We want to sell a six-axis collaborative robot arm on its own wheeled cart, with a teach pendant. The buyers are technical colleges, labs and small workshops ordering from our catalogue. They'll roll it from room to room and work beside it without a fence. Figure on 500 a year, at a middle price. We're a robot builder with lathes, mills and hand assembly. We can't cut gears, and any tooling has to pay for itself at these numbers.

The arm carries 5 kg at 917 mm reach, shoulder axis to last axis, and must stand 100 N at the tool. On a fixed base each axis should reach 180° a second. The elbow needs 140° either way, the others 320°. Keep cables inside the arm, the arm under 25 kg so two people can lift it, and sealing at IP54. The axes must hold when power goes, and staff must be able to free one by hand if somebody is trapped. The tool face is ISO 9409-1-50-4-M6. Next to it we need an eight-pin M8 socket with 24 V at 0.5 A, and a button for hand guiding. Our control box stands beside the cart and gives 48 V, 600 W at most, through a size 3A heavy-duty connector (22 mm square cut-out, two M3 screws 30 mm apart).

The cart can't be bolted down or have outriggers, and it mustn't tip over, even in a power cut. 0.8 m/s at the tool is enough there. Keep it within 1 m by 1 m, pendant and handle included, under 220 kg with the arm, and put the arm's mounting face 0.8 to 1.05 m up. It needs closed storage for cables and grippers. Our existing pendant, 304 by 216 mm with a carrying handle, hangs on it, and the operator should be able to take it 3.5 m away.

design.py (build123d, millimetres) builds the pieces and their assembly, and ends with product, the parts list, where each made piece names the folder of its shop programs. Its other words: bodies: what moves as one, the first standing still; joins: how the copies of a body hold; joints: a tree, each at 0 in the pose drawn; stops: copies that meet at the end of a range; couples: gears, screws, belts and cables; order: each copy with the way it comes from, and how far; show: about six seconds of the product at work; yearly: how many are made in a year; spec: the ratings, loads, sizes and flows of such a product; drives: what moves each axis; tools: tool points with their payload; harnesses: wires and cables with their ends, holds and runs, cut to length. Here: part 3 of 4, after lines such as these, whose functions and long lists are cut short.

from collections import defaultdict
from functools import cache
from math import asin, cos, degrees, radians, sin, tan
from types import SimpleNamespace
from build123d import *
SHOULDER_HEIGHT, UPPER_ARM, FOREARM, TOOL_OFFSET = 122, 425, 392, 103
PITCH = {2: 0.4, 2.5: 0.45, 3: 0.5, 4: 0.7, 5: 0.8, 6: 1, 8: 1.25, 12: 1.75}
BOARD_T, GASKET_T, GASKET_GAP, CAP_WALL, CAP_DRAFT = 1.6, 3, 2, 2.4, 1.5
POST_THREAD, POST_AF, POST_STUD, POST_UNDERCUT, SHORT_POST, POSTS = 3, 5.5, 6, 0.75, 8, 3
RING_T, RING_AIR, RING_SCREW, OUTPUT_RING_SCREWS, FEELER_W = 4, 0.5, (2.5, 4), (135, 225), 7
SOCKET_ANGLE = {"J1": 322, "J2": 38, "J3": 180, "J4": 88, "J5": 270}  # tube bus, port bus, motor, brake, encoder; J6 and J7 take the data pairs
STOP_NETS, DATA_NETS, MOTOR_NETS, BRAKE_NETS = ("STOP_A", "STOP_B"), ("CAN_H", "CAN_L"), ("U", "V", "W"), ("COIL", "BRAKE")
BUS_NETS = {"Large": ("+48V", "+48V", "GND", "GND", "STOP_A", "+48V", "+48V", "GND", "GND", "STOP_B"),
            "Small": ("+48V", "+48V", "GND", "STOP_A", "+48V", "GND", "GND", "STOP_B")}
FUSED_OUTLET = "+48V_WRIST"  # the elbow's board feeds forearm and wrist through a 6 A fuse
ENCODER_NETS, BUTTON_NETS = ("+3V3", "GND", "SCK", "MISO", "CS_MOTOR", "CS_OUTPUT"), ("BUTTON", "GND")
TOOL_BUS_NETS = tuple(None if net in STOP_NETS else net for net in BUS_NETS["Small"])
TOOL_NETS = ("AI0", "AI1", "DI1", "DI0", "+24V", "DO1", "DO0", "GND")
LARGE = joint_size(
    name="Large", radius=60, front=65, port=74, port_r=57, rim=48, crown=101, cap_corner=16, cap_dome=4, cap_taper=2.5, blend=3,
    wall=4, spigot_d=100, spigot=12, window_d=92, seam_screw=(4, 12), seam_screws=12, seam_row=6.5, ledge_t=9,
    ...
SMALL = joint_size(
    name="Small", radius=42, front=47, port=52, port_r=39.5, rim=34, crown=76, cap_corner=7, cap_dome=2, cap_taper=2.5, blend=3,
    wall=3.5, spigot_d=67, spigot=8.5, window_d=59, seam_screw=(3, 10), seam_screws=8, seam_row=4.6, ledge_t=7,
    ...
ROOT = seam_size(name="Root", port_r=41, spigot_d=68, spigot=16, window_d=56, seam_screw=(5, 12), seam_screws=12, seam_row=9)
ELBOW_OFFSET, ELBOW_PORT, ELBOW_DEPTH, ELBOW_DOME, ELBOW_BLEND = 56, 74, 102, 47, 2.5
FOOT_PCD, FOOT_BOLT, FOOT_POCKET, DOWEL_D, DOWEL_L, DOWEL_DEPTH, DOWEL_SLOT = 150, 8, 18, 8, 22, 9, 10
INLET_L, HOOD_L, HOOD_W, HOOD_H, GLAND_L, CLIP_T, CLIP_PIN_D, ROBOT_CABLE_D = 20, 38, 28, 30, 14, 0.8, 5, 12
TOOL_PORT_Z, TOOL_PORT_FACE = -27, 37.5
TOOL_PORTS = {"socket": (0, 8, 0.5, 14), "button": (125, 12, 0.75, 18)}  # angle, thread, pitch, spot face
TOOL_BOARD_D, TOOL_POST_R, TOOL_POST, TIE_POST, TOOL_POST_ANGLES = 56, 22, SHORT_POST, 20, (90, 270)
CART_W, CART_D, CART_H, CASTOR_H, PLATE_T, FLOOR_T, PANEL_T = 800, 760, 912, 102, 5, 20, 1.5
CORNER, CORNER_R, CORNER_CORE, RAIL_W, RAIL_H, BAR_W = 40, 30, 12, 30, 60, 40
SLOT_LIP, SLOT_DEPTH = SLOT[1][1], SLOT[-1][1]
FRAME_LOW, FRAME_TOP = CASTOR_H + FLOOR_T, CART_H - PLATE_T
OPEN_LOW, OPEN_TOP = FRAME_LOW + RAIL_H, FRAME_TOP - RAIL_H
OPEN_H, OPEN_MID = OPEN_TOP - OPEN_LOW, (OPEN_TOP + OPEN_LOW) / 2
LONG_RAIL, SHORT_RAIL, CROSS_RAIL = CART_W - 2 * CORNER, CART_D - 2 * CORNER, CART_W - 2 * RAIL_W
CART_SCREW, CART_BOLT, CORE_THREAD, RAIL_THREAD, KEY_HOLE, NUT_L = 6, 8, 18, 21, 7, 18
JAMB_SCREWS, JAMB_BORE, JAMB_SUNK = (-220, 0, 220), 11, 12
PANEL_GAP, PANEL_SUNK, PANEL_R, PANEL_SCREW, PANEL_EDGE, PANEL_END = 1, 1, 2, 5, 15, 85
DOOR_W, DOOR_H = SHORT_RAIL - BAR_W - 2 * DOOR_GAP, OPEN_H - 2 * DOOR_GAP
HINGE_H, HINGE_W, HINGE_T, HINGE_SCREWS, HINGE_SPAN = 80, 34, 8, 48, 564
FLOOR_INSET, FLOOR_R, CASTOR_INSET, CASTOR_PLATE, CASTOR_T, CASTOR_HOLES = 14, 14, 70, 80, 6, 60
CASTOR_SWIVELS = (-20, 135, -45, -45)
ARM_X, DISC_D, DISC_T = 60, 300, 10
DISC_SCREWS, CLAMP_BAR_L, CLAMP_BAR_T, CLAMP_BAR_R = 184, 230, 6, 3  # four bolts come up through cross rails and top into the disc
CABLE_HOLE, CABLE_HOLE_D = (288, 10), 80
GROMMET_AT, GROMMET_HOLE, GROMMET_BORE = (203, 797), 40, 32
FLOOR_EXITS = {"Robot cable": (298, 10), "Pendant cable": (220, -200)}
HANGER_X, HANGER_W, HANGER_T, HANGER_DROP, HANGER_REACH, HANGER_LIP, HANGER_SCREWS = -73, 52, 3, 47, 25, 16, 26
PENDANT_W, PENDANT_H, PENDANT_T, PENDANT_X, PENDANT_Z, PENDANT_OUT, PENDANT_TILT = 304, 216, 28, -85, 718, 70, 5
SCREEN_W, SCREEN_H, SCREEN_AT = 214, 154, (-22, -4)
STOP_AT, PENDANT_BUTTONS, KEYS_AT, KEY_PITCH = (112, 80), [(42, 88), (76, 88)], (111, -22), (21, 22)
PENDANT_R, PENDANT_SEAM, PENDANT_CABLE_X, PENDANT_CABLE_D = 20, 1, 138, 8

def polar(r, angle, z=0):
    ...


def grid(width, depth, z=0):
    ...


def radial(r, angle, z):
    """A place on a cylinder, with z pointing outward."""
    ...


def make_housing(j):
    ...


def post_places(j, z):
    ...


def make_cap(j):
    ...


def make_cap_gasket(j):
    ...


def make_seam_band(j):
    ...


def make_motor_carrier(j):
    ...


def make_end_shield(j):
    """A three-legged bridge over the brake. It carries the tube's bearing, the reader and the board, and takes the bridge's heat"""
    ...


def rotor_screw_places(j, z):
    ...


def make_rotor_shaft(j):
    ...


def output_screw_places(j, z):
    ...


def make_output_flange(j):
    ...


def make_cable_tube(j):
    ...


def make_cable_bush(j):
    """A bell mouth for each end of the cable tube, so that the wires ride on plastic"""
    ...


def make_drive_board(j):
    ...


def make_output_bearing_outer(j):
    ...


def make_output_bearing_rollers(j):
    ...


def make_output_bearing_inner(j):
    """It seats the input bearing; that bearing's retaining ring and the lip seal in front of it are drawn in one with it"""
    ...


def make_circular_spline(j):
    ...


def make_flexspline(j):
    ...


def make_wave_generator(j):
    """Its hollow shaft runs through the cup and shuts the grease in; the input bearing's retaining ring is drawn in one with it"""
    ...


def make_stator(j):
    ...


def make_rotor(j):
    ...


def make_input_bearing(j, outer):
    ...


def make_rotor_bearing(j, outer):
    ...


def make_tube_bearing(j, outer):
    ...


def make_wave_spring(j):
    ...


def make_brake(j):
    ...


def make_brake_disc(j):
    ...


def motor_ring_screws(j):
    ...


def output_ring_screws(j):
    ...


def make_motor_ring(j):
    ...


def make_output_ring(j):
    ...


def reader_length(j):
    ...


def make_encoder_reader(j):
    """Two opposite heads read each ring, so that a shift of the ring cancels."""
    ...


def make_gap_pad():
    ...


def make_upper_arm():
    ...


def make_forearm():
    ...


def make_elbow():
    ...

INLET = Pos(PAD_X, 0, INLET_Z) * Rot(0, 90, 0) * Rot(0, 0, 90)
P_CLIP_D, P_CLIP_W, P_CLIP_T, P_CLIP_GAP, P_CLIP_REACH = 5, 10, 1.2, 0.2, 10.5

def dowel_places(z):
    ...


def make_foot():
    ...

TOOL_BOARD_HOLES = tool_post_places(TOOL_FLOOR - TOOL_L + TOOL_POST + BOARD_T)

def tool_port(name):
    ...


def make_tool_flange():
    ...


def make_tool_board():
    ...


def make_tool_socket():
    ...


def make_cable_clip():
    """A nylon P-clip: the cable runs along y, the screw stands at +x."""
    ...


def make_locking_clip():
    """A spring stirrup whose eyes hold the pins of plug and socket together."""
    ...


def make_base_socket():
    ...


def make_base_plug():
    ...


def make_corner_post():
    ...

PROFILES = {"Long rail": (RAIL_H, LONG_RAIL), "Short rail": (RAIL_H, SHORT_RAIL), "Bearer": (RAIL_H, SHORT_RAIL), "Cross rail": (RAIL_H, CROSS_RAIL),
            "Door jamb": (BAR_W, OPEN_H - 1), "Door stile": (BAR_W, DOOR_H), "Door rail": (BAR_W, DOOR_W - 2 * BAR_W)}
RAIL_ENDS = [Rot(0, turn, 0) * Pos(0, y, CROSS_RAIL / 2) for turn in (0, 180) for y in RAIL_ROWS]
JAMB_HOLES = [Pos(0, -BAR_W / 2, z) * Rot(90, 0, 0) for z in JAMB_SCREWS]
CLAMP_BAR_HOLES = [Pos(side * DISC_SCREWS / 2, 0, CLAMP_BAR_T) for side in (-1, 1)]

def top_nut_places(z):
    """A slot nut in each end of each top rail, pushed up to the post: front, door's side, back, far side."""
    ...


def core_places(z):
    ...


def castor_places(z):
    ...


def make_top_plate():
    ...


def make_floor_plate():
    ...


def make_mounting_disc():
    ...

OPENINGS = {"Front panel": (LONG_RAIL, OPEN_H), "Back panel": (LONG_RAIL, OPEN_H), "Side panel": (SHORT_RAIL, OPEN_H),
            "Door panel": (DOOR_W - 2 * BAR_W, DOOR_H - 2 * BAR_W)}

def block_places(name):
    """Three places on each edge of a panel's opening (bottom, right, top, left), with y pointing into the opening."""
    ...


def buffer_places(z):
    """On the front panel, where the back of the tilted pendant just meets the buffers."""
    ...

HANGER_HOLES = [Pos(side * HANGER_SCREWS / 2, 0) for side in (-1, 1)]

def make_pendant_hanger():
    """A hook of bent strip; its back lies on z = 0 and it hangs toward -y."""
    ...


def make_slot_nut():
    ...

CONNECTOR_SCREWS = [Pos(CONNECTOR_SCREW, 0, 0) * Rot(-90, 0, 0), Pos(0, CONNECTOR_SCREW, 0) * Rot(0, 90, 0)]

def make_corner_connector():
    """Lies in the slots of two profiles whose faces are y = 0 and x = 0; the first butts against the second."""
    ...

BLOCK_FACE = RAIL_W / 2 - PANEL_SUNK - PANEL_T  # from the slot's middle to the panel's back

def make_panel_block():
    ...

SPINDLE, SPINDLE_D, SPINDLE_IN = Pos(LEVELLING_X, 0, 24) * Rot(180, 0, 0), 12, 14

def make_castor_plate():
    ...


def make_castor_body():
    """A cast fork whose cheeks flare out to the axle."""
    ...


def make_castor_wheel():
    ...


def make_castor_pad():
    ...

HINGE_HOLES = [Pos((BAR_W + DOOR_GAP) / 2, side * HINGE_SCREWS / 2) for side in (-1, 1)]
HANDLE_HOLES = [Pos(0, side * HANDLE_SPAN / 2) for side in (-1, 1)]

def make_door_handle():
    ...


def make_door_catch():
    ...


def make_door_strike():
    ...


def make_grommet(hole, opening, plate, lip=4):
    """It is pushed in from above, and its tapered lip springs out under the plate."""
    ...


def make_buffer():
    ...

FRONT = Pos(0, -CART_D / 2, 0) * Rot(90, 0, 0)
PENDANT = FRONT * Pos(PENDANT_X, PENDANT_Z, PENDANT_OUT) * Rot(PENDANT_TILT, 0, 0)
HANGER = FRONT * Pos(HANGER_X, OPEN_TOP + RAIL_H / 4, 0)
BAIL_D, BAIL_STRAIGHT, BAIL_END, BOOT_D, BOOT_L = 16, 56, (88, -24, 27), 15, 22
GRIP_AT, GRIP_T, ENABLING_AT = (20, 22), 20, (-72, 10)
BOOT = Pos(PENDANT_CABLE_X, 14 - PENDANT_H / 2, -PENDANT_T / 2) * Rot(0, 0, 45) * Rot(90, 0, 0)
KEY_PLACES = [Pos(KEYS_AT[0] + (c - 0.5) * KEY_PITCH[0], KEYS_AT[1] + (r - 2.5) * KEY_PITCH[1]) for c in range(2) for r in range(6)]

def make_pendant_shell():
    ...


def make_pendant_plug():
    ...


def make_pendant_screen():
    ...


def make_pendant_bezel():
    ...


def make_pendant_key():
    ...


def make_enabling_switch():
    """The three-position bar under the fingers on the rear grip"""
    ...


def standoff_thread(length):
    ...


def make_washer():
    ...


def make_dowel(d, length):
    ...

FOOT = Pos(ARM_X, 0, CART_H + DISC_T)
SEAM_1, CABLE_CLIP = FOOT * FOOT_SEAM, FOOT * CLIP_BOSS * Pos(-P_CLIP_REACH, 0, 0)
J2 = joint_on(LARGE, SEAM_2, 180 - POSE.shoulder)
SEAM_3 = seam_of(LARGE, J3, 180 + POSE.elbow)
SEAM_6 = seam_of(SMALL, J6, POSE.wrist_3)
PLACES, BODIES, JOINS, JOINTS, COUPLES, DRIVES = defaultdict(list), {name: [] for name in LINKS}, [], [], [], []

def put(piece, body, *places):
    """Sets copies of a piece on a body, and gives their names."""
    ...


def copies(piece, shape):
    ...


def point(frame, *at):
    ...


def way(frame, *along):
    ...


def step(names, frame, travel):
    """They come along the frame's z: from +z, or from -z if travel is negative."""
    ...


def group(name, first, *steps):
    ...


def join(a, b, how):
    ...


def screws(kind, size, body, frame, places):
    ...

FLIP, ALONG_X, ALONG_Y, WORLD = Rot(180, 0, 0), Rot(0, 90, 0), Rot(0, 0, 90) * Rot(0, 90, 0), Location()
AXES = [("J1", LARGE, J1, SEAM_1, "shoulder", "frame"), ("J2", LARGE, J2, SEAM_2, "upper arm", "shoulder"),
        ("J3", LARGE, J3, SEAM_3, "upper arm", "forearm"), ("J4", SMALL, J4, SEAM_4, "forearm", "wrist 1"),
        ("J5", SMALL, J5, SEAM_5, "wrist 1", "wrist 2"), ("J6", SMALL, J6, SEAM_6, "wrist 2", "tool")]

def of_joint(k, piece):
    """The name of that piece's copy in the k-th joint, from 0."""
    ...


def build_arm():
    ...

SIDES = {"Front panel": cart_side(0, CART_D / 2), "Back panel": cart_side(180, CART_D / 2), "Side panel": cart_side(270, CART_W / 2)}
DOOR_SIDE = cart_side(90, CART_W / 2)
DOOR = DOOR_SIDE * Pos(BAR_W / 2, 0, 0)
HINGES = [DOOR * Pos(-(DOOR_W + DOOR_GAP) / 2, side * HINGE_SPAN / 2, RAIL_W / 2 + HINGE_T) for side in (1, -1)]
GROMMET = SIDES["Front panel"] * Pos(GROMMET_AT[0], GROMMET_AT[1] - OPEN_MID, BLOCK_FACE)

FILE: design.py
def build_cart():
    tighten = defaultdict(list)

    def connector(name, frame, at, first, second, body):
        """A corner connector is slid into the end of its rail and locked there; its second screw waits until the rail is in place."""
        place = frame * Plane(at, x_dir=first, z_dir=Vector(first).cross(Vector(second))).location
        own, other = (step(put("Set screw M6x8", body, place * p * Pos(0, 0, 8 - SLOT_DEPTH)), place * p, 10) for p in CONNECTOR_SCREWS)
        tighten[name].append(other)
        return [step(put("Corner connector", body, place), place * ALONG_X, -35), own]

    def blocks(frame, panel, edge, profile, body="frame"):
        places = [frame * p for p in block_places(panel)[edge]]
        return step(join(put("Panel block", body, *places), profile, "clamp"), frame * (ALONG_Y if edge % 2 else ALONG_X), 720)

    def nuts(places, along, body="frame"):
        """Slot nuts under places whose x runs along the slot."""
        return step(put("Slot nut", body, *places), along, 720)

    def rail(name, piece, frame, panel, edge, *fittings, body="frame"):
        """A level profile at the lower (0) or upper (2) edge of an opening, built aside with all that lies in its slots."""
        (width, height), up = OPENINGS[panel] if panel else (SHORT_RAIL, OPEN_H), edge - 1
        profile = put(piece, body, frame * Pos(0, up * (height + PROFILES[piece][0]) / 2) * ALONG_X)
        ends = [s for side in (-1, 1) for s in connector(name, frame, (side * width / 2, up * height / 2, 0), (-side, 0, 0), (0, -up, 0), body)]
        return group(name, profile, *([blocks(frame, panel, edge, profile, body)] if panel else []), *fittings, *ends)

    def lower(built, travel):
        return [built, step([f"@{built['group']}"], WORLD, travel), *tighten[built["group"]]]

    def close_panel(frame, panel, body="frame"):
        heads = [p * Pos(0, PANEL_EDGE, BLOCK_FACE + PANEL_T) for edge in block_places(panel) for p in edge]
        return [step(put(panel, body, frame * Pos(0, 0, BLOCK_FACE)), frame, 10),
                step(screws("Button", (PANEL_SCREW, 10), body, frame, heads), frame, 15)]

    # floor, posts, castors (a fork is swivelled aside for the key), and the lower rails, which stop on the floor
    posts = put("Corner post", "frame", *[p * Rot(0, 0, 90 * k) for k, p in enumerate(grid(LONG_RAIL, SHORT_RAIL, FRAME_LOW))])
    order = [{"put": put("Floor plate", "frame", Pos(0, 0, CASTOR_H))}]
    for post, core in zip(posts, core_places(CASTOR_H)):
        order += [step([post], WORLD, 10), step(screws("Sunk", (6, 35), "frame", core, [FLIP]), WORLD, -40)]
    for p, turn in zip(castor_places(0), CASTOR_SWIVELS):
        fork = [name for part in ("body", "wheel", "pad") for name in put(f"Castor {part}", "frame", p * Rot(0, 0, turn))]
        order.append(step(put("Castor plate", "frame", p) + fork, WORLD, -10))
        order += [{"put": screws("Cap", (CART_BOLT, 20), "frame", p, [Pos(0, 0, CASTOR_H - CASTOR_T) * hole * FLIP]), "path": [[0, 0, -21], point(hole)]}
                  for hole in grid(CASTOR_HOLES, CASTOR_HOLES)]
    for (panel, side), piece, right, left in zip(SIDES.items(), ("Long rail", "Long rail", "Short rail"), (3, 1, 2), (2, 0, 1)):
        order += [*lower(rail(f"{panel} lower rail", piece, side, panel, 0), 800),
                  blocks(side, panel, 1, [posts[right]]), blocks(side, panel, 3, [posts[left]])]
    jamb = DOOR_SIDE * Pos((BAR_W - SHORT_RAIL) / 2, 0) * ALONG_Y
    order += [*lower(rail("sill", "Short rail", DOOR_SIDE, None, 0), 800), nuts([jamb * p * Pos(0, 0, -BAR_W) * Rot(0, 0, 90) for p in JAMB_HOLES], WORLD)]

    # the cradle that carries the arm is bolted up on the bench; it and the other top rails are set flush with the posts
    front_nuts, door_nuts, back_nuts, far_nuts = top_nut_places(FRAME_TOP)
    catch = DOOR_SIDE * Pos(SHORT_RAIL / 2 - 80, OPEN_H / 2 + RAIL_H / 4, -RAIL_W / 2) * Rot(0, 180, 0)
    for s in (-1, 1):
        middle = Pos(0, s * DISC_SCREWS / 2, FRAME_TOP - RAIL_H / 2) * Rot(90, 0, 0) * ALONG_X
        order += [group(f"cross rail {s}", put("Cross rail", "frame", middle),
                        *[step(screws("Button", (CART_BOLT, 20), "frame", middle * p, [Pos(0, 0, SLOT_LIP)]), middle * p, 25) for p in RAIL_ENDS])]
    order += [rail("lintel", "Bearer", DOOR_SIDE, None, 2, nuts(door_nuts, ALONG_Y)),
              rail("far bearer", "Bearer", SIDES["Side panel"], "Side panel", 2, nuts(far_nuts, ALONG_Y)),
              group("cradle", ["@lintel"], step(["@cross rail -1"], ALONG_Y, -320), step(["@cross rail 1"], ALONG_Y, 320),
                    nuts([catch], ALONG_Y), step(["@far bearer"], ALONG_Y, 520)),
              step(["@cradle"], WORLD, 100), *tighten["lintel"], *tighten["far bearer"],
              *lower(rail("front top rail", "Long rail", SIDES["Front panel"], "Front panel", 2,
                          nuts(front_nuts + [HANGER * p for p in HANGER_HOLES], ALONG_X)), 100),
              *lower(rail("back top rail", "Long rail", SIDES["Back panel"], "Back panel", 2, nuts(back_nuts, ALONG_X)), 100)]

    # jamb, top and disc
    under_hinge = Pos(0, 0, -HINGE_T) * Rot(0, 0, 90)
    jamb_leaves = [h * Rot(0, 0, 180) for h in HINGES]
    jamb_holes, door_holes = ([leaf * p for leaf in leaves for p in HINGE_HOLES] for leaves in (jamb_leaves, HINGES))
    order += [group("jamb", put("Door jamb", "frame", jamb), nuts([p * under_hinge for p in jamb_holes], WORLD)), step(["@jamb"], DOOR_SIDE, 40),
              step(screws("Cap", (6, 35), "frame", jamb, [p * Pos(0, 0, -JAMB_SUNK) for p in JAMB_HOLES]), jamb * JAMB_HOLES[0], 50),
              step(put("Door catch", "frame", catch), catch, 10), step(screws("Cap", (6, 12), "frame", catch, [Pos(0, 0, 4)]), catch, 25),
              step(put("Top plate", "frame", Pos(0, 0, FRAME_TOP)), WORLD, 10),
              step(screws("Sunk", (6, 16), "frame", WORLD, core_places(CART_H)), WORLD, 20),
              step(screws("Sunk", (6, 12), "frame", WORLD, [p for side in top_nut_places(CART_H) for p in side]), WORLD, 20),
              group("disc", put("Mounting disc", "frame", Pos(ARM_X, 0, CART_H)),
                    step(join(put(f"Dowel {DOWEL_D}x{DOWEL_L}", "frame", *[FOOT * p for p in dowel_places(0.5 - DISC_T - PLATE_T)]),
                              ["Mounting disc-1"], "press"), WORLD, 20)),
              step(["@disc"], WORLD, 10)]
    for s in (-1, 1):
        bar = Pos(ARM_X, s * DISC_SCREWS / 2, OPEN_TOP) * FLIP
        sleeves = put("Spacer sleeve", "frame", *[bar * p * Pos(0, 0, -CLAMP_BAR_T) * FLIP for p in CLAMP_BAR_HOLES])
        order += [group(f"clamp bar {s}", put("Clamp bar", "frame", bar), step(sleeves, WORLD, 10)), step([f"@clamp bar {s}"], bar, 65),
                  step(screws("Cap", (CART_BOLT, 80), "frame", bar, CLAMP_BAR_HOLES), bar, 85)]
    order += [step(join(put(f"{name} grommet", "frame", Pos(*at, CASTOR_H)), ["Floor plate-1"], "snap"), WORLD, 30) for name, at in FLOOR_EXITS.items()]
    order += [step(join(put("Top grommet", "frame", Pos(*CABLE_HOLE, FRAME_TOP)), ["Top plate-1"], "snap"), WORLD, 15)]
    order += close_panel(SIDES["Front panel"], "Front panel")
    for p in buffer_places(BLOCK_FACE):
        behind = SIDES["Front panel"] * p
        order += [step(put("Pendant buffer", "frame", behind * Pos(0, 0, PANEL_T)), behind, 10),
                  step(screws("Button", (PANEL_SCREW, 10), "frame", behind, [FLIP]), behind, -15)]
    order += [s for panel in ("Back panel", "Side panel") for s in close_panel(SIDES[panel], panel)]

    # the door
    handle = DOOR * Pos((DOOR_W - BAR_W) / 2, 0, RAIL_W / 2)
    hinged, free = (put("Door stile", "door", DOOR * Pos(s * (DOOR_W - BAR_W) / 2, 0) * ALONG_Y) for s in (-1, 1))
    order += [rail(name, "Door rail", DOOR, "Door panel", edge, body="door") for name, edge in (("door foot", 0), ("door head", 2))]
    order += [group("door", hinged + free, blocks(DOOR, "Door panel", 3, hinged, "door"), blocks(DOOR, "Door panel", 1, free, "door"),
                    nuts([p * under_hinge for p in door_holes] + [handle * p * Rot(0, 0, 90) for p in HANDLE_HOLES], WORLD, "door"),
                    step(["@door foot"], WORLD, -80), *tighten["door foot"], step(["@door head"], WORLD, 80), *tighten["door head"],
                    *close_panel(DOOR, "Door panel", "door"), step(put("Door handle", "door", handle), DOOR, 10),
                    step(screws("Cap", (6, 16), "door", handle * Pos(0, 0, 8), HANDLE_HOLES), DOOR, 55),
                    step(join(put("Door strike", "door", catch), ["Door rail-2"], "glue"), catch, 10)),
              step(["@door"], DOOR, 45)]
    order += [step(put("Hinge frame leaf", "frame", a) + put("Hinge door leaf", "door", b), DOOR, 15) for a, b in zip(jamb_leaves, HINGES)]
    order += [step(screws("Sunk", (6, 16), body, WORLD, holes), DOOR, 25) for body, holes in (("frame", jamb_holes), ("door", door_holes))]

    # its weight, 40 in front of the hook, leans it on the buffers with 3 N.
    pendant = join(put("Pendant shell", "frame", PENDANT), ["Pendant hanger-1"], "rests")
    for piece, places in (("screen", [Pos(*SCREEN_AT)]), ("bezel", [Pos(*SCREEN_AT)]), ("key", KEY_PLACES), ("stop collar", [Pos(*STOP_AT)]),
                          ("plug", [BOOT]), ("stop button", [Pos(*STOP_AT, 3)]), ("button", [Pos(*at) for at in PENDANT_BUTTONS]),
                          ("enabling switch", [Pos(*ENABLING_AT, -PENDANT_T - GRIP_T) * FLIP])):
        pendant += put(f"Pendant {piece}", "frame", *[PENDANT * p for p in places])
    return [*order, step(join(put("Grommet", "frame", GROMMET), ["Front panel-1"], "snap"), GROMMET, 10),
            step(put("Pendant hanger", "frame", HANGER), HANGER, 10),
            step(screws("Button", (6, 10), "frame", HANGER * Pos(0, 0, HANGER_T), HANGER_HOLES), HANGER, 40),
            {"put": pendant, "path": [[0, 0, HANGER_LIP], [0, -HANGER_REACH, 0]]}]


ORDER = build_cart() + build_arm()

# ================================================================ wiring
#   A large joint takes 14.3 A at its rated torque and speed and 21.6 A at its peak; the controller shares the rail among the axes.
#   The elbow's board feeds forearm, wrist and tool (4.6 A at their ratings) through a 6 A slow fuse in a holder.
#   Each board makes 3.3 V (processor and encoders, 0.2 A), the tool board also 24 V (0.6 A).
# Stop: two 48 V lines come from the controller's stop relay, behind 2 A fuses, and no motor can feed them. STOP_A supplies brake coils
#   and gate drivers (0.9 A); STOP_B enables the drivers and a second switch under each coil. The loss of either takes the torque off
#   and closes the brakes, whatever the processors do. The pendant's stop button or enabling switch makes the drives slow the arm
#   (category 1), and the relay drops both lines 0.6 s later. The controller's braking resistor lies on the arm's side of fuse and relay;
#   should that be lost, each board shuts its bridge at 57 V, and a suppressor takes what is left in the windings.
# Brake release: a button on each board, under the cap, feeds that joint's coil straight from the 48 V rail while it is held, so that one
#   axis at a time can be moved by hand. It needs neither processor nor stop line, and a diode keeps STOP_A and so the gate drivers dead.
#   The rail stays live after a stop; without mains, any 48 V battery (0.3 A) on the base socket's supply pins does.
#   A board that finds its button closed doesn't start. Its processor reads the button through a resistor, and cannot work the release.
# Bus: supply and stop lines run from the base socket through each hollow shaft, from board to board (J1, J2; J8 at the elbow).
#   They are fine-stranded PTFE torsion wires that lie loose and greased, and are tied on both sides of each joint. Each pole is split
#   into thin wires, so that the stretch between a tube's bushes bears the whole turn alone: four AWG22 bear 407 degrees in a large
#   joint's 136 mm, three AWG26 404 degrees in a wrist's 102 mm.
# Data: CAN FD goes the same way as a twisted pair with plugs of its own (J6, J7), with a lay of 15 mm, which a whole turn changes by a seventh.
# Each joint's board takes its motor at J3, its brake at J4 and both encoders at J5.
# The tool board takes the tool socket at J2, the guiding button at J3 and the data pair at J4. Earth reaches the foot through the base socket's shell.
COLOURS = {"+48V": "red", FUSED_OUTLET: "red", "+24V": "grey", "+3V3": "orange", "GND": "black", "STOP_A": "orange", "STOP_B": "violet", "COIL": "orange",
           "CAN_H": "yellow", "CAN_L": "green", "U": "brown", "V": "white", "W": "blue", "BRAKE": "blue", "SCK": "yellow", "MISO": "green",
           "CS_MOTOR": "white", "CS_OUTPUT": "violet", "AI0": "white", "AI1": "brown", "DI1": "green", "DI0": "yellow", "DO1": "pink",
           "DO0": "blue", "BUTTON": "white"}
LEAD_LENGTHS = {"Large": (95, 65, 60), "Small": (80, 60, 45)}  # motor, brake, encoder
MOTOR_LEADS = {"Large": (16, 13.6, 2.4), "Small": (22, 1.4, 1.4)}  # AWG, amps, pitch
# AWG of the supply's wires and of the stop lines, amps, and the free lengths from plug to plug of the bus and of the data pair
BUS = {"Base": (22, 24, 15, (70, 310, 36), (68, 320, 32)), "Shoulder": (22, 24, 15, (44, 275, 36), (24, 283, 32)),
       "Upper arm": (22, 24, 15, (44, 460, 44), (24, 460, 24)), "Forearm": (24, 26, 4.6, (55, 635, 28), (32, 640, 37)),
       "Wrist 1": (26, 26, 3.2, (23, 205, 28), (45, 205, 37)), "Wrist 2": (26, 26, 1.8, (23, 205, 28), (45, 210, 37)),
       "Tool": (26, None, 0.4, (23, 168, 34), (45, 166, 18))}
DATA_GAUGE, DATA_D, DATA_ASIDE = 26, 1.8, 50  # the pair is tied to the same standoff as the bus, so many degrees further round
DATA_LANES = [(-3.2, -2.3), (3.2, -2.3), (-3.2, -2.3), *[(0, -1.8)] * 3]  # where it lies in each joint's tube, beside the bus
SIGNAL_AMPS = {"STOP_A": 0.9, "STOP_B": 0.02, "CAN_H": 0.05, "CAN_L": 0.05}
INLET_NETS, INLET_PITCH = BUS_NETS["Large"] + DATA_NETS, 3.5


def leads(copy, frame, by="lead", **words):
    """Wires that leave a bought unit along the frame's z, side by side along its y."""
    return {"on": copy, "by": by, "at": point(frame), "out": way(frame), "row": way(frame, 0, 1, 0), **words}


def wires(rows, first, second):
    """Rows of net, AWG and amps, between those pins."""
    return [[net, a, b, f"AWG{gauge} {COLOURS[net.split('>')[0]]} PTFE flex", amps] for (net, gauge, amps), a, b in zip(rows, first, second)]


def pins(end, nets):
    return [f"{end}.{k + 1}" for k in range(len(nets))]


def pigtail(name, start, board, ref, nets, gauge, amps, length, via):
    """A unit's own leads with their plug."""
    return {"name": name, "after": board, "ends": {"a": start, "b": {"board": board, "ref": ref, "after": board}}, "runs": [["a", length, *via, "b"]],
            "wires": wires([(net, gauge, amps) for net in nets], pins("a", nets), pins("b", nets))}

def joint_leads(k):
    """The leads of motor, brake and encoders go round the board's edge to their sockets."""
    name, j, at = AXES[k][:3]
    board, edge, (gauge, amps, pitch) = of_joint(k, "drive board"), (j.board_d / 2 + j.radius - j.wall) / 2, MOTOR_LEADS[j.name]
    motor, brake, encoder = (SOCKET_ANGLE[ref] for ref in ("J3", "J4", "J5"))

    def round_edge(angle, rise):
        return [point(at, *polar(r, angle, j.board + z)) for r, z in ((edge, 0), (edge, rise - 6), ((edge + j.socket_r) / 2, rise))]

    coil = at * Pos(polar(j.lead_r, motor, j.stack_top + j.winding))
    window = [point(at, *polar(r, motor, z)) for r, z in ((j.lead_r + 3, j.deck), (edge, j.motor_ring))]
    ends = [leads(of_joint(k, "stator"), coil, pins={str(n + 1): point(coil, *polar(0.58 * pitch, 120 * n)) for n in range(3)}),
            leads(of_joint(k, "brake"), at * radial(j.brake_d / 2, brake, j.deck + j.brake_h - 3), pitch=1.3),
            leads(of_joint(k, "encoder reader"), at * radial(reader_length(j) / 2, encoder, j.reader + BOARD_T / 2), pitch=0.9)]
    kinds = [("motor", "J3", MOTOR_NETS, gauge, amps, window + round_edge(motor, j.top_post / 2 + 13)),
             ("brake", "J4", BRAKE_NETS, 26, 0.17, round_edge(brake, 16)), ("encoder", "J5", ENCODER_NETS, 28, 0.07, round_edge(encoder, 16))]
    first, *others = (pigtail(f"{name} {what}", end, board, *words, length, via)
                      for (what, *words, via), end, length in zip(kinds, ends, LEAD_LENGTHS[j.name]))
    return [first | {"after": of_joint(k, "stator")}, *others]  # the motor's plug passes the carrier's slot as the stator goes in


def tie_on(length, place, off, height):
    """A cable tie on the standoff of that length at that place."""
    piece = f"Standoff M3x{length}"
    number = next(n for n, p in enumerate(PLACES[piece], 1) if (p.position - place.position).length < 0.1)
    return {"tie": f"{piece}-{number}", "at": point(place, off, 0, height), "along": way(place)}


def joint_end(k, through, data, outlet=False):
    """Plug, its nets, tie and way of the bus, or of the data pair, from a joint's board to the mouth of its tube or of its port.
    Either rises on the inner side of a standoff of the cap, and falls on its outer."""
    _, j, at = AXES[k][:3]
    across, side = DATA_D if data else j.bundle, 1 if through == "port" else -1
    post, edge = at * post_places(j, j.board + BOARD_T)[0] * Rot(0, 0, side * DATA_ASIDE * data), (j.board_d + j.bundle) / 2 + 1
    aside = side * (j.bundle + DATA_D) / 2 * data
    ref, nets = {"tube": "J1", "port": "J2"}[through], BUS_NETS[j.name]
    if data:
        ref, nets = {"tube": "J6", "port": "J7"}[through], DATA_NETS
    elif outlet:
        ref, nets = "J8", BUS_NETS["Small"]
    plug = {"board": of_joint(k, "drive board"), "ref": ref, "keyed": "tagged TUBE and PORT"}
    if through == "tube":
        # Only a data plug passes a tube, and only a large one; else the crimped contacts do, and then click into their housing.
        plug["fitted_in_place"] = j is SMALL or not data
        x, y = DATA_LANES[k] if data else (0, DATA_D / 2)
        via = [(0.65 * j.post_r, 3 + aside, j.board + 8), (0.25 * j.post_r, 1 + y, j.board + 9 - x), (x, y, j.board), (x, y, j.out - j.flange_web - 5)]
    else:
        via = [(edge, aside, j.board), (edge, aside, j.deck), (edge + 2, aside, 0.4 * j.deck)]
    tie = tie_on(j.top_post, post, side * (POST_AF + across) / 2, 0.6 * j.top_post if through == "tube" else 11)
    return plug, nets, tie, [point(at, *p) for p in via]


def foot_end(data):
    """The wires are led out through the foot's cut-out, and their crimped pins click into the base socket before it is screwed on."""
    tail = FOOT * INLET * Pos(0, 0, -4) * Rot(0, 0, 90) * FLIP
    contacts = {str(k + 1): point(tail, (k // 4 - 1) * INLET_PITCH, (k % 4 - 1.5) * INLET_PITCH, 0)
                for k, net in enumerate(INLET_NETS) if (net in DATA_NETS) == data}
    inlet = leads("Base socket-1", tail * Pos(INLET_PITCH * data, INLET_PITCH * data), "ferrule", pins=contacts, after="Base socket-1")
    clip = {"by": "Cable clip-1", "at": point(CABLE_CLIP, 0, 0, P_CLIP_D / 2 + P_CLIP_T), "along": way(CABLE_CLIP, 0, -1, 0), "after": "Cable clip-1"}
    return inlet, INLET_NETS, clip, [point(FOOT, *p) for p in ((-12, 42, 16), (-28, 16, 18), (-10, 0, 28), (0, 0, 42))]


def tool_end(data):
    """The tool's wires are plugged and tied in the open cup, and drawn up through J6 as the cup goes on."""
    post = SEAM_6 * TOOL_BOARD_HOLES[1] * Rot(0, 0, TOOL_POST_ANGLES[1] + DATA_ASIDE * data)
    tie = tie_on(TIE_POST, post, -(POST_AF + (DATA_D if data else SMALL.bundle)) / 2, 0.6 * TIE_POST)
    ref, nets = ("J4", DATA_NETS) if data else ("J1", TOOL_BUS_NETS)
    return {"board": "Tool board-1", "ref": ref, "after": tie["tie"]}, nets, tie | {"after": tie["tie"]}, []


def bus(name, after, data, start, end, between=(), supply="+48V", **cover):
    """One length of the bus or of the data pair."""
    (a, a_nets, a_tie, a_via), (b, b_nets, b_tie, b_via), (heavy, light, amps, *lengths) = start, end, BUS[name]
    first, middle, last = lengths[data]
    (near, far), twist = ("cd", {"cover": "twisted"}) if data else ("ab", {})
    runs = [{"via": [near, first, "ta"], **twist}, {"via": ["ta", middle, *a_via, *between, *b_via[::-1], f"t{far}"], **(twist or cover)},
            {"via": [f"t{far}", last, far], **twist}]
    rows = []
    for net in DATA_NETS if data else ("+48V", "GND", *STOP_NETS):
        here, there = ([pin for pin, on in zip(pins(key, nets), nets) if on == net] for key, nets in ((near, a_nets), (far, b_nets)))
        gauge, load = (DATA_GAUGE if data else light, SIGNAL_AMPS[net]) if net in SIGNAL_AMPS else (heavy, round(amps / len(here), 2))
        rows += wires([(supply if net == "+48V" else net, gauge, load)] * len(there), here, there)
    return {"name": f"{name} {'data' if data else 'bus'}", "after": after, "ends": {near: a, far: b}, "holds": {"ta": a_tie, f"t{far}": b_tie},
            "runs": runs, "wires": rows}


def chain(data):
    """The seven lengths of the bus, or of the data pair, from the base socket to the tool."""
    elbow = [point(SEAM_3, *p) for p in ((8, 0, -38), (45, 0, -ELBOW_OFFSET), (FOREARM - 2 * SMALL.port, 0, -ELBOW_OFFSET))]
    return [bus("Base", "@J1", data, foot_end(data), joint_end(0, "tube", data)),
            bus("Shoulder", "@J2", data, joint_end(0, "port", data), joint_end(1, "tube", data)),
            bus("Upper arm", "@J3", data, joint_end(1, "port", data), joint_end(2, "port", data),
                [point(J2, x, 0, LARGE.bundle * data) for x in (90, UPPER_ARM - 90)], cover="braid"),
            bus("Forearm", "@J4", data, joint_end(2, "tube", data, outlet=True), joint_end(3, "port", data), elbow, f"{FUSED_OUTLET}>+48V"),
            bus("Wrist 1", "@J5", data, joint_end(3, "tube", data), joint_end(4, "port", data)),
            bus("Wrist 2", "@J6", data, joint_end(4, "tube", data), joint_end(5, "port", data)),
            bus("Tool", "@tool end", data, joint_end(5, "tube", data), tool_end(data))]


def arm_harnesses():
    (base, *buses), (pair, *pairs) = chain(data=False), chain(data=True)
    # From the base socket, whose clip holds both, bus and data pair are one harness.
    base |= {key: base[key] | pair[key] for key in ("ends", "holds")} | {key: base[key] + pair[key] for key in ("runs", "wires")}
    harnesses = [h for k in range(len(AXES)) for h in joint_leads(k)] + [base, *buses, *pairs]
    for piece, port, depth, ref, nets, length in (("Tool socket", "socket", 7, "J2", TOOL_NETS, 31), ("Guiding button", "button", 9, "J3", BUTTON_NETS, 29)):
        start = leads(f"{piece}-1", SEAM_6 * tool_port(port) * Pos(0, 0, -depth) * FLIP, pitch=0.95)
        arch = [point(SEAM_6, *polar(15, TOOL_PORTS[port][0], TOOL_PORT_Z + 8))]
        harness = pigtail(piece, start, "Tool board-1", ref, nets, 28, 0.5, length, arch) | {"after": f"{piece}-1"}
        harness["ends"]["b"] |= {"after": f"{piece}-1", "fitted_in_place": port == "socket"}  # that plug is wider than the thread
        harnesses.append(harness)
    return harnesses


def outer_cables():
    """The robot's and the pendant's cable"""
    exits = {name: {"by": f"{name} grommet-1", "at": [*at, CASTOR_H + FLOOR_T / 2], "along": [0, 0, -1]} for name, at in FLOOR_EXITS.items()}
    tails = {name: {"by": "open", "at": [*at, CASTOR_H / 2], "out": [0, 0, 1]} for name, at in FLOOR_EXITS.items()}
    gland, (x, y) = FOOT * INLET * Pos(0, 0, INLET_L + HOOD_L + GLAND_L), CABLE_HOLE
    droop = [point(FRONT, *p) for p in ((125, 580, 40), (203, 612, 36), (232, 678, 40), (212, 745, 32))]
    # The pendant's cable slides through the open grommet from a coil on the floor plate: the operator can stand 5 m off
    coil = [point(Pos(*COIL_AT, FRAME_LOW + PENDANT_CABLE_D), *polar(COIL_R, -45 * k - 90, 1.3 * (8 * COIL_TURNS - k))) for k in range(8 * COIL_TURNS)]
    return [{"name": "Robot cable",
             "ends": {"a": {"on": "Base socket-1", "drawn": "Base plug-1", "by": "heavy-duty 13", "at": point(gland), "out": way(gland), "amps": 10,
                            "fitted_in_place": True}, "b": tails["Robot cable"]},
             "holds": {"f": exits["Robot cable"]},
             "runs": [["a", 895, [x - 25, y / 2, CART_H + 24], [x + 5, y, CART_H - 20], "f", 61, "b"]],
             "cables": [{"kind": "8x0.75 + 1x2.5 + 2x2x0.34 screened robot cable with twisted pairs", "d": ROBOT_CABLE_D, "from": "a", "to": "b",
                         "cores": cores(ROBOT_CORES)}]},
            {"name": "Pendant cable",
             "ends": {"a": leads("Pendant shell-1", PENDANT * BOOT * Pos(0, 0, BOOT_L), "push-pull 14", drawn="Pendant plug-1"),
                      "b": tails["Pendant cable"]},
             "holds": {"f": exits["Pendant cable"]},
             "runs": [["a", 8100, *droop, point(GROMMET), point(GROMMET, 0, -90, -110), *coil, "f", 61, "b"]],
             "cables": [{"kind": "7x2x0.25 screened flex cable with twisted pairs of 100 ohm", "d": PENDANT_CABLE_D, "from": "a", "to": "b",
                         "cores": cores(PENDANT_CORES)}]}]


def cores(rows):
    return [[net, str(pin), str(pin), colour, amps] for pin, (net, colour, amps) in enumerate(rows, 1)]


COIL_AT, COIL_R, COIL_TURNS = (-30, 0), 220, 5
ROBOT_CORES = [*[(net, f"{COLOURS[net]} 0.34 mm2", SIGNAL_AMPS[net]) if net in SIGNAL_AMPS else
                 (net, f"{COLOURS[net]} 0.75 mm2", BUS["Base"][2] / INLET_NETS.count(net)) for net in INLET_NETS], ("PE", "green-yellow 2.5 mm2", 0)]
# Pair by pair, in the colours of DIN 47100
PENDANT_CORES = [(net, colour, 0.5 if net in ("+24V", "GND") else 0.05) for net, colour in {
    "TX+": "white", "TX-": "brown", "RX+": "green", "RX-": "yellow", "STOP_1A": "grey", "STOP_1B": "pink", "GND": "blue", "+24V": "red",
    "STOP_2A": "black", "STOP_2B": "violet", "ENABLE_1A": "grey-pink", "ENABLE_1B": "red-blue", "ENABLE_2A": "white-green",
    "ENABLE_2B": "brown-green"}.items()]
HARNESSES = arm_harnesses() + outer_cables()


# ================================================================ parts list
def made(name, material, finish, folder=None):
    return {name: {"folder": (folder or name).lower().replace(" ", "_"), "material": material, "finish": finish}}


def unit(name, material, finish, grams, threads=()):
    return {"bought": name, "material": material, "finish": finish, "grams": grams, **({"threads": list(threads)} if threads else {})}


def tapped(places, d, depth, male=False, pitch=None):
    return [{"male": male, "d": d, "pitch": pitch or PITCH[d], "from": point(p), "to": point(p, 0, 0, -depth)} for p in places]


WHITE, BLUE, DARK, SILVER = "#e9e9ee", "#1c58bd", "#202230", "anodised aluminium"


def joint_pieces(j, gear, motor, brake, grams):
    encoder = f"dual absolute magnetic ring encoder {j.ring_d}, two heads a ring, 17 and 19 bit, batteryless turn counter, SPI, 3.3 V"
    steady = f"thin-section ball bearing {j.tube_bearing}-ZZ, {j.tube_seat} x {j.tube_bearing_d} x {j.tube_bearing_w}"
    bought = {
        "output bearing outer ring": (gear, "bearing steel", "grey steel"),
        "output bearing rollers": (gear, "bearing steel", "bright steel"),
        "output bearing inner ring": (gear, "bearing steel", "bright steel"),
        "circular spline": (gear, "ductile iron", "grey steel"),
        "flexspline": (gear, "alloy steel", "bright steel"),
        "wave generator": (gear, "bearing steel", "bright steel"),
        "input bearing outer ring": (gear, "bearing steel", "bright steel"),
        "input bearing inner ring": (gear, "bearing steel", "bright steel"),
        "stator": (motor, "laminated silicon steel", "copper"),
        "rotor": (motor, "steel ring with neodymium magnets", "nickel"),
        "brake": (brake, "steel", "blackened steel"),
        "brake disc": (brake, "steel hub, disc with linings", "grey steel"),
        "motor encoder ring": (encoder, "aluminium with a magnet track", "black anodised"),
        "output encoder ring": (encoder, "aluminium with a magnet track", "black anodised"),
        "encoder reader": (encoder, "FR4", "green plastic"),
        "tube bearing outer ring": (steady, "bearing steel", "bright steel"),
        "tube bearing inner ring": (steady, "bearing steel", "bright steel")}
    threads = {"output bearing inner ring": tapped([p * FLIP for p in output_screw_places(j, j.out)], j.output_screw[0], 8),
               "wave generator": tapped(rotor_screw_places(j, j.input_end), j.rotor_screw[0], 7),
               "motor encoder ring": tapped(motor_ring_screws(j), *RING_SCREW), "output encoder ring": tapped(output_ring_screws(j), *RING_SCREW)}
    pieces = {f"{j.name} {part}": unit(*words, g, threads.get(part, ())) for (part, words), g in zip(bought.items(), grams)}
    pieces |= {f"{j.name} rotor bearing {ring} ring": {"bought": f"BEARING {j.bearing}"} for ring in ("outer", "inner")}
    pieces[f"{j.name} wave spring"] = unit(f"wave spring washer for ball bearing {j.bearing}, {j.wave_t} thick, 2 free height", "spring steel",
                                           "blackened steel", round(j.bearing_d * j.wave_t / 23, 1)) | {"flexible": True}
    for part, material, finish in (
            ("housing", "aluminium A356", f"{WHITE} paint"), ("cap", "ABS", f"{BLUE} plastic"), ("cap gasket", "foam", "#17469a foam"),
            ("motor carrier", "aluminium 6061-T6", "aluminium"), ("rotor shaft", "aluminium 7075-T6", "aluminium"),
            ("output flange", "aluminium 7075-T6", "aluminium"), ("cable tube", "aluminium 7075-T6", "aluminium"),
            ("end shield", "aluminium 6061-T6", "aluminium"), ("cable bush", "acetal (POM)", "white plastic"), ("drive board", "FR4", "green")):
        pieces |= made(f"{j.name} {part}", material, finish)
    for colour, shade in (("blue", BLUE), ("white", WHITE)):
        pieces |= made(f"{j.name} {colour} band", "silicone", f"{shade} rubber", f"{j.name} seam band")
    return pieces


PIECES = joint_pieces(
    LARGE, "strain wave reducer, hollow high-torque unit 25 with crossed roller bearing, input bearing and seals, 100 to 1, 140 N m average, 204 peak",
    "frameless torque motor 85 x 23, bore 51, 2.4 N m, 48 V, 0.12 N m/A, 3000 rpm",
    "slim hollow spring-applied brake 2 N m, 48 V 8 W, 70 x 15", (520, 70, 330, 700, 80, 340, 20, 9, 460, 190, 285, 35, 14, 16, 5, 3, 1))
PIECES |= joint_pieces(
    SMALL, "strain wave reducer, short hollow high-torque unit 14 with crossed roller bearing, input bearing and seals, 100 to 1, 14 N m average, 36 peak",
    "frameless torque motor 50 x 8, bore 26, 0.25 N m, 48 V, 0.12 N m/A, 3000 rpm",
    "slim hollow spring-applied brake 0.3 N m, 48 V 4 W, 36 x 10", (180, 12, 120, 160, 18, 75, 6, 2, 83, 33, 45, 8, 10, 11, 3, 1.5, 0.5))
PIECES |= made("Root white band", "silicone", f"{WHITE} rubber", "Root seam band")
for name in ("Foot", "Upper arm", "Elbow", "Forearm"):
    PIECES |= made(name, "aluminium A356", f"{WHITE} paint")
for name in ("Corner post", *PROFILES):
    PIECES |= made(name, "aluminium 6063-T6", SILVER)
for name in OPENINGS:
    PIECES |= made(name, "aluminium 5052-H32", "#a9abb6 paint")
for name, finish in (("Top plate", f"{DARK} paint"), ("Mounting disc", "#2c2d36 paint"), ("Floor plate", f"{DARK} paint"),
                     ("Clamp bar", "zinc steel")):
    PIECES |= made(name, "mild steel S235", finish)
PIECES |= made("Tool flange", "aluminium 6061-T6", "black anodised") | made("Tool board", "FR4", "green")
PIECES |= made("Spacer sleeve", "free-cutting steel 11SMnPb30", "zinc steel")
PIECES |= made("Pendant hanger", "stainless steel 304", "stainless steel")
STANDARDS = {"Cap": "ISO4762", "Sunk": "ISO10642", "Button": "ISO7380", "Set": "ISO4026"}
PIECES |= {name: {"bought": f"{STANDARDS[name.split()[0]]} {name.split()[-1]}"} for name in PLACES if " screw M" in name}
# Dowels are m6; the holes that they are pressed into are reamed 0.02 under the size drawn
PIECES |= {name: {"bought": f"ISO2338 {name.split()[-1]}"} for name in PLACES if name.startswith("Dowel")}
PIECES["Sealing screw"] = unit("button head sealing screw M3 x 6 with O-ring under its painted head", "stainless steel 304", f"{BLUE} paint", 0.5,
                               tapped([WORLD], POST_THREAD, 6, male=True))
for name in ("Button screw M5x10", "Button screw M6x10", "Button screw M8x20", "Cap screw M8x20"):
    PIECES[name]["finish"] = "zinc steel"
for length in (SHORT_POST, SMALL.top_post, LARGE.top_post):
    PIECES[f"Standoff M3x{length}"] = unit(
        f"male-female hexagon standoff M3 x {length} + 6, 5.5 across flats, brass", "brass", "brass", round(0.2226 * length, 2),
        tapped([Pos(0, 0, -POST_UNDERCUT)], POST_THREAD, POST_STUD - POST_UNDERCUT, male=True)
        + tapped([Pos(0, 0, length)], POST_THREAD, standoff_thread(length)))
CASTOR, HINGE = "levelling castor, 63 nylon wheel, plate 80 x 80, 400 kg", "die-cast profile hinge 80 x 68"
CATCH = "magnetic catch for slot 8, self-adhesive strike, 4 kg"
TEACH_PENDANT = "teach pendant, 10 inch touch screen, 24 V, stop button 2 NC, three-position enabling switch with two channels"
INSERT = "crimp insert, 12 pins 10 A and PE, 400 V"
PIECES |= {
    "Base socket": unit(f"heavy-duty bulkhead socket 3A with gasket, {INSERT}", "zinc", "zinc", 60),
    "Base plug": unit(f"heavy-duty hood plug 3A with M20 gland, {INSERT}", "zinc", "zinc", 110),
    "Locking clip": unit("locking clip for a heavy-duty housing 3A", "stainless spring steel 301", "stainless steel", 12) | {"flexible": True},
    "Cable clip": unit("nylon P-clip 5 mm, 10 wide, M4, black", "pa6", "black plastic", 0.6) | {"flexible": True},
    "Tool socket": unit("circular connector M8, 8 pins, front mount, 30 V 1.5 A, with O-ring, leads and dust cap", "brass", "nickel", 12,
                        tapped([WORLD], TOOL_PORTS["socket"][1], 7, True, TOOL_PORTS["socket"][2])),
    "Guiding button": unit("short metal push button 12 mm, 1 NO, with O-ring and leads", "stainless steel 304", "stainless steel", 9,
                           tapped([WORLD], TOOL_PORTS["button"][1], 9, True, TOOL_PORTS["button"][2])),
    "Foot washer": {"bought": "ISO7089 M8"},
    "Slot nut": unit("sliding nut with spring ball for slot 8, M6", "steel", "zinc steel", 11, tapped([Pos(0, 0, -0.4)], CART_SCREW, 8)),
    "Corner connector": unit("inner corner connector for slot 8, 2 x M6", "steel", "zinc steel", 40,
                             tapped([p * Pos(0, 0, -0.4) for p in CONNECTOR_SCREWS], CART_SCREW, 8)),
    "Panel block": unit("panel clip block for slot 8 with M5 nut", "PA6", "black plastic", 10,
                        tapped([Pos(0, PANEL_EDGE, BLOCK_FACE)], PANEL_SCREW, 12)),
    "Castor plate": unit(CASTOR, "steel", "zinc steel", 400),
    "Castor body": unit(CASTOR, "aluminium A380", "#d8d4c4 paint", 560, tapped([SPINDLE], SPINDLE_D, 2 * SPINDLE_IN)),
    "Castor wheel": unit(CASTOR, "PA6", "black plastic", 105),
    "Castor pad": unit(CASTOR, "steel", "black rubber", 180, tapped([SPINDLE], SPINDLE_D, SPINDLE_IN, male=True)),
    "Hinge frame leaf": unit(HINGE, "zinc", "zinc", 130),
    "Hinge door leaf": unit(HINGE, "zinc", "zinc", 120),
    "Door handle": unit("bow handle, 104 centres", "PA6", "black plastic", 45),
    "Door catch": unit(CATCH, "PA6", "black plastic", 25),
    "Door strike": unit(CATCH, "steel", "zinc steel", 5),
    "Grommet": unit("open rubber grommet for a 40 mm hole", "rubber EPDM", "black rubber", 8),
    "Pendant buffer": unit("rubber buffer 20 x 35 with an M5 steel insert", "rubber NR", "black rubber", 16, tapped([FLIP], PANEL_SCREW, 10)),
    "Gap pad": unit("self-adhesive insulating thermal gap pad 12 x 30 x 1.25, 3 W/mK", "silicone", "grey rubber", 1),
    "Pendant cable grommet": unit("rubber cable grommet for a 40 mm hole in 20 mm plate, 8 mm cable", "rubber EPDM", "black rubber", 42),
    "Robot cable grommet": unit("rubber cable grommet for a 40 mm hole in 20 mm plate, 12 mm cable", "rubber EPDM", "black rubber", 40),
    "Top grommet": unit("open rubber grommet for an 80 mm hole in 5 mm plate", "rubber EPDM", "black rubber", 12),
    "Pendant shell": unit(TEACH_PENDANT, "PC-ABS", "#24262e plastic", 1250),
    "Pendant plug": unit(TEACH_PENDANT, "PA6", "black plastic", 12),
    "Pendant screen": unit(TEACH_PENDANT, "LCD module", "#565c78 plastic", 320),
    "Pendant bezel": unit(TEACH_PENDANT, "PC-ABS", "#d5d7e0 plastic", 8),
    "Pendant key": unit(TEACH_PENDANT, "PC", "white plastic", 0.4),
    "Pendant button": unit(TEACH_PENDANT, "stainless steel 304", "stainless steel", 10),
    "Pendant enabling switch": unit(TEACH_PENDANT, "PA6", "#f0c040 plastic", 8),
    "Pendant stop collar": unit(TEACH_PENDANT, "PA6", "#f0c040 plastic", 6),
    "Pendant stop button": unit(TEACH_PENDANT, "PA6", "#d8302a plastic", 25),
}

if __name__ == "__main__":
    assembly = Compound(children=[
        *copies("Large housing", make_housing(LARGE)),  # Large housing
        *copies("Large cap", make_cap(LARGE)),  # Large cap
        *copies("Large cap gasket", make_cap_gasket(LARGE)),  # Large cap gasket
        *copies("Large blue band", make_seam_band(LARGE)),  # Large blue band
        *copies("Large white band", make_seam_band(LARGE)),  # Large white band
        *copies("Large motor carrier", make_motor_carrier(LARGE)),  # Large motor carrier
        *copies("Large rotor shaft", make_rotor_shaft(LARGE)),  # Large rotor shaft
        *copies("Large output flange", make_output_flange(LARGE)),  # Large output flange
        *copies("Large cable tube", make_cable_tube(LARGE)),  # Large cable tube
        *copies("Large drive board", make_drive_board(LARGE)),  # Large drive board
        *copies("Large output bearing outer ring", make_output_bearing_outer(LARGE)),  # Large output bearing outer ring
        *copies("Large output bearing rollers", make_output_bearing_rollers(LARGE)),  # Large output bearing rollers
        *copies("Large output bearing inner ring", make_output_bearing_inner(LARGE)),  # Large output bearing inner ring
        *copies("Large circular spline", make_circular_spline(LARGE)),  # Large circular spline
        *copies("Large flexspline", make_flexspline(LARGE)),  # Large flexspline
        *copies("Large wave generator", make_wave_generator(LARGE)),  # Large wave generator
        *copies("Large input bearing outer ring", make_input_bearing(LARGE, True)),  # Large input bearing outer ring
        *copies("Large input bearing inner ring", make_input_bearing(LARGE, False)),  # Large input bearing inner ring
        *copies("Large stator", make_stator(LARGE)),  # Large stator
        *copies("Large rotor", make_rotor(LARGE)),  # Large rotor
        *copies("Large brake", make_brake(LARGE)),  # Large brake
        *copies("Large brake disc", make_brake_disc(LARGE)),  # Large brake disc
        *copies("Large motor encoder ring", make_motor_ring(LARGE)),  # Large motor encoder ring
        *copies("Large output encoder ring", make_output_ring(LARGE)),  # Large output encoder ring
        *copies("Large encoder reader", make_encoder_reader(LARGE)),  # Large encoder reader
        *copies("Large rotor bearing outer ring", make_rotor_bearing(LARGE, True)),  # Large rotor bearing outer ring
        *copies("Large rotor bearing inner ring", make_rotor_bearing(LARGE, False)),  # Large rotor bearing inner ring
        *copies("Large wave spring", make_wave_spring(LARGE)),  # Large wave spring
        *copies("Small wave spring", make_wave_spring(SMALL)),  # Small wave spring
        *copies("Small housing", make_housing(SMALL)),  # Small housing
        *copies("Small cap", make_cap(SMALL)),  # Small cap
        *copies("Small cap gasket", make_cap_gasket(SMALL)),  # Small cap gasket
        *copies("Small blue band", make_seam_band(SMALL)),  # Small blue band
        *copies("Small white band", make_seam_band(SMALL)),  # Small white band
        *copies("Small motor carrier", make_motor_carrier(SMALL)),  # Small motor carrier
        *copies("Small rotor shaft", make_rotor_shaft(SMALL)),  # Small rotor shaft
        *copies("Small output flange", make_output_flange(SMALL)),  # Small output flange
        *copies("Small cable tube", make_cable_tube(SMALL)),  # Small cable tube
        *copies("Small drive board", make_drive_board(SMALL)),  # Small drive board
        *copies("Small output bearing outer ring", make_output_bearing_outer(SMALL)),  # Small output bearing outer ring
        *copies("Small output bearing rollers", make_output_bearing_rollers(SMALL)),  # Small output bearing rollers
        *copies("Small output bearing inner ring", make_output_bearing_inner(SMALL)),  # Small output bearing inner ring
        *copies("Small circular spline", make_circular_spline(SMALL)),  # Small circular spline
        *copies("Small flexspline", make_flexspline(SMALL)),  # Small flexspline
        *copies("Small wave generator", make_wave_generator(SMALL)),  # Small wave generator
        *copies("Small input bearing outer ring", make_input_bearing(SMALL, True)),  # Small input bearing outer ring
        *copies("Small input bearing inner ring", make_input_bearing(SMALL, False)),  # Small input bearing inner ring
        *copies("Small stator", make_stator(SMALL)),  # Small stator
        *copies("Small rotor", make_rotor(SMALL)),  # Small rotor
        *copies("Small brake", make_brake(SMALL)),  # Small brake
        *copies("Small brake disc", make_brake_disc(SMALL)),  # Small brake disc
        *copies("Small motor encoder ring", make_motor_ring(SMALL)),  # Small motor encoder ring
        *copies("Small output encoder ring", make_output_ring(SMALL)),  # Small output encoder ring
        *copies("Small encoder reader", make_encoder_reader(SMALL)),  # Small encoder reader
        *copies("Small rotor bearing outer ring", make_rotor_bearing(SMALL, True)),  # Small rotor bearing outer ring
        *copies("Small rotor bearing inner ring", make_rotor_bearing(SMALL, False)),  # Small rotor bearing inner ring
        *copies("Large end shield", make_end_shield(LARGE)),  # Large end shield
        *copies("Large cable bush", make_cable_bush(LARGE)),  # Large cable bush
        *copies("Large tube bearing outer ring", make_tube_bearing(LARGE, True)),  # Large tube bearing outer ring
        *copies("Large tube bearing inner ring", make_tube_bearing(LARGE, False)),  # Large tube bearing inner ring
        *copies("Small end shield", make_end_shield(SMALL)),  # Small end shield
        *copies("Small cable bush", make_cable_bush(SMALL)),  # Small cable bush
        *copies("Small tube bearing outer ring", make_tube_bearing(SMALL, True)),  # Small tube bearing outer ring
        *copies("Small tube bearing inner ring", make_tube_bearing(SMALL, False)),  # Small tube bearing inner ring
        *copies("Gap pad", make_gap_pad()),  # Gap pad
        *copies("Root white band", make_seam_band(ROOT)),  # Root white band
        *copies("Foot", make_foot()),  # Foot
        *copies("Upper arm", make_upper_arm()),  # Upper arm
        *copies("Elbow", make_elbow()),  # Elbow
        *copies("Forearm", make_forearm()),  # Forearm
        *copies("Tool flange", make_tool_flange()),  # Tool flange
        *copies("Tool board", make_tool_board()),  # Tool board
        *copies("Tool socket", make_tool_socket()),  # Tool socket
        *copies("Base socket", make_base_socket()),  # Base socket
        *copies("Base plug", make_base_plug()),  # Base plug
        *copies("Locking clip", make_locking_clip()),  # Locking clip
        *copies("Cable clip", make_cable_clip()),  # Cable clip
        *copies("Mounting disc", make_mounting_disc()),  # Mounting disc
        *copies("Top plate", make_top_plate()),  # Top plate
        *copies("Floor plate", make_floor_plate()),  # Floor plate
        *copies("Corner post", make_corner_post()),  # Corner post
        *copies("Pendant hanger", make_pendant_hanger()),  # Pendant hanger
        *copies("Slot nut", make_slot_nut()),  # Slot nut
        *copies("Corner connector", make_corner_connector()),  # Corner connector
        *copies("Panel block", make_panel_block()),  # Panel block
        *copies("Castor plate", make_castor_plate()),  # Castor plate
        *copies("Castor body", make_castor_body()),  # Castor body
        *copies("Castor wheel", make_castor_wheel()),  # Castor wheel
        *copies("Castor pad", make_castor_pad()),  # Castor pad
        *copies("Door handle", make_door_handle()),  # Door handle
        *copies("Door catch", make_door_catch()),  # Door catch
        *copies("Door strike", make_door_strike()),  # Door strike
        *copies("Grommet", make_grommet(GROMMET_HOLE, GROMMET_BORE, PANEL_T)),  # Grommet
        *copies("Pendant cable grommet", make_grommet(GROMMET_HOLE, PENDANT_CABLE_D, FLOOR_T)),  # Pendant cable grommet
        *copies("Robot cable grommet", make_grommet(GROMMET_HOLE, ROBOT_CABLE_D, FLOOR_T)),  # Robot cable grommet
        *copies("Top grommet", make_grommet(CABLE_HOLE_D, CABLE_HOLE_D - 4, PLATE_T, 1.5)),  # Top grommet
        *copies("Pendant shell", make_pendant_shell()),  # Pendant shell
        *copies("Pendant plug", make_pendant_plug()),  # Pendant plug
        *copies("Pendant screen", make_pendant_screen()),  # Pendant screen
        *copies("Pendant bezel", make_pendant_bezel()),  # Pendant bezel
        *copies("Pendant buffer", make_buffer()),  # Pendant buffer
        *copies("Pendant enabling switch", make_enabling_switch()),  # Pendant enabling switch
        *copies("Pendant key", make_pendant_key()),  # Pendant key
        *copies("Foot washer", make_washer()),  # Foot washer
        *copies("Dowel 3x8", make_dowel(3, 8)),  # Dowel 3x8
        *copies("Dowel 3x16", make_dowel(3, 16)),  # Dowel 3x16
        *copies("Dowel 4x16", make_dowel(4, 16)),  # Dowel 4x16
        *copies("Dowel 8x22", make_dowel(8, 22)),  # Dowel 8x22
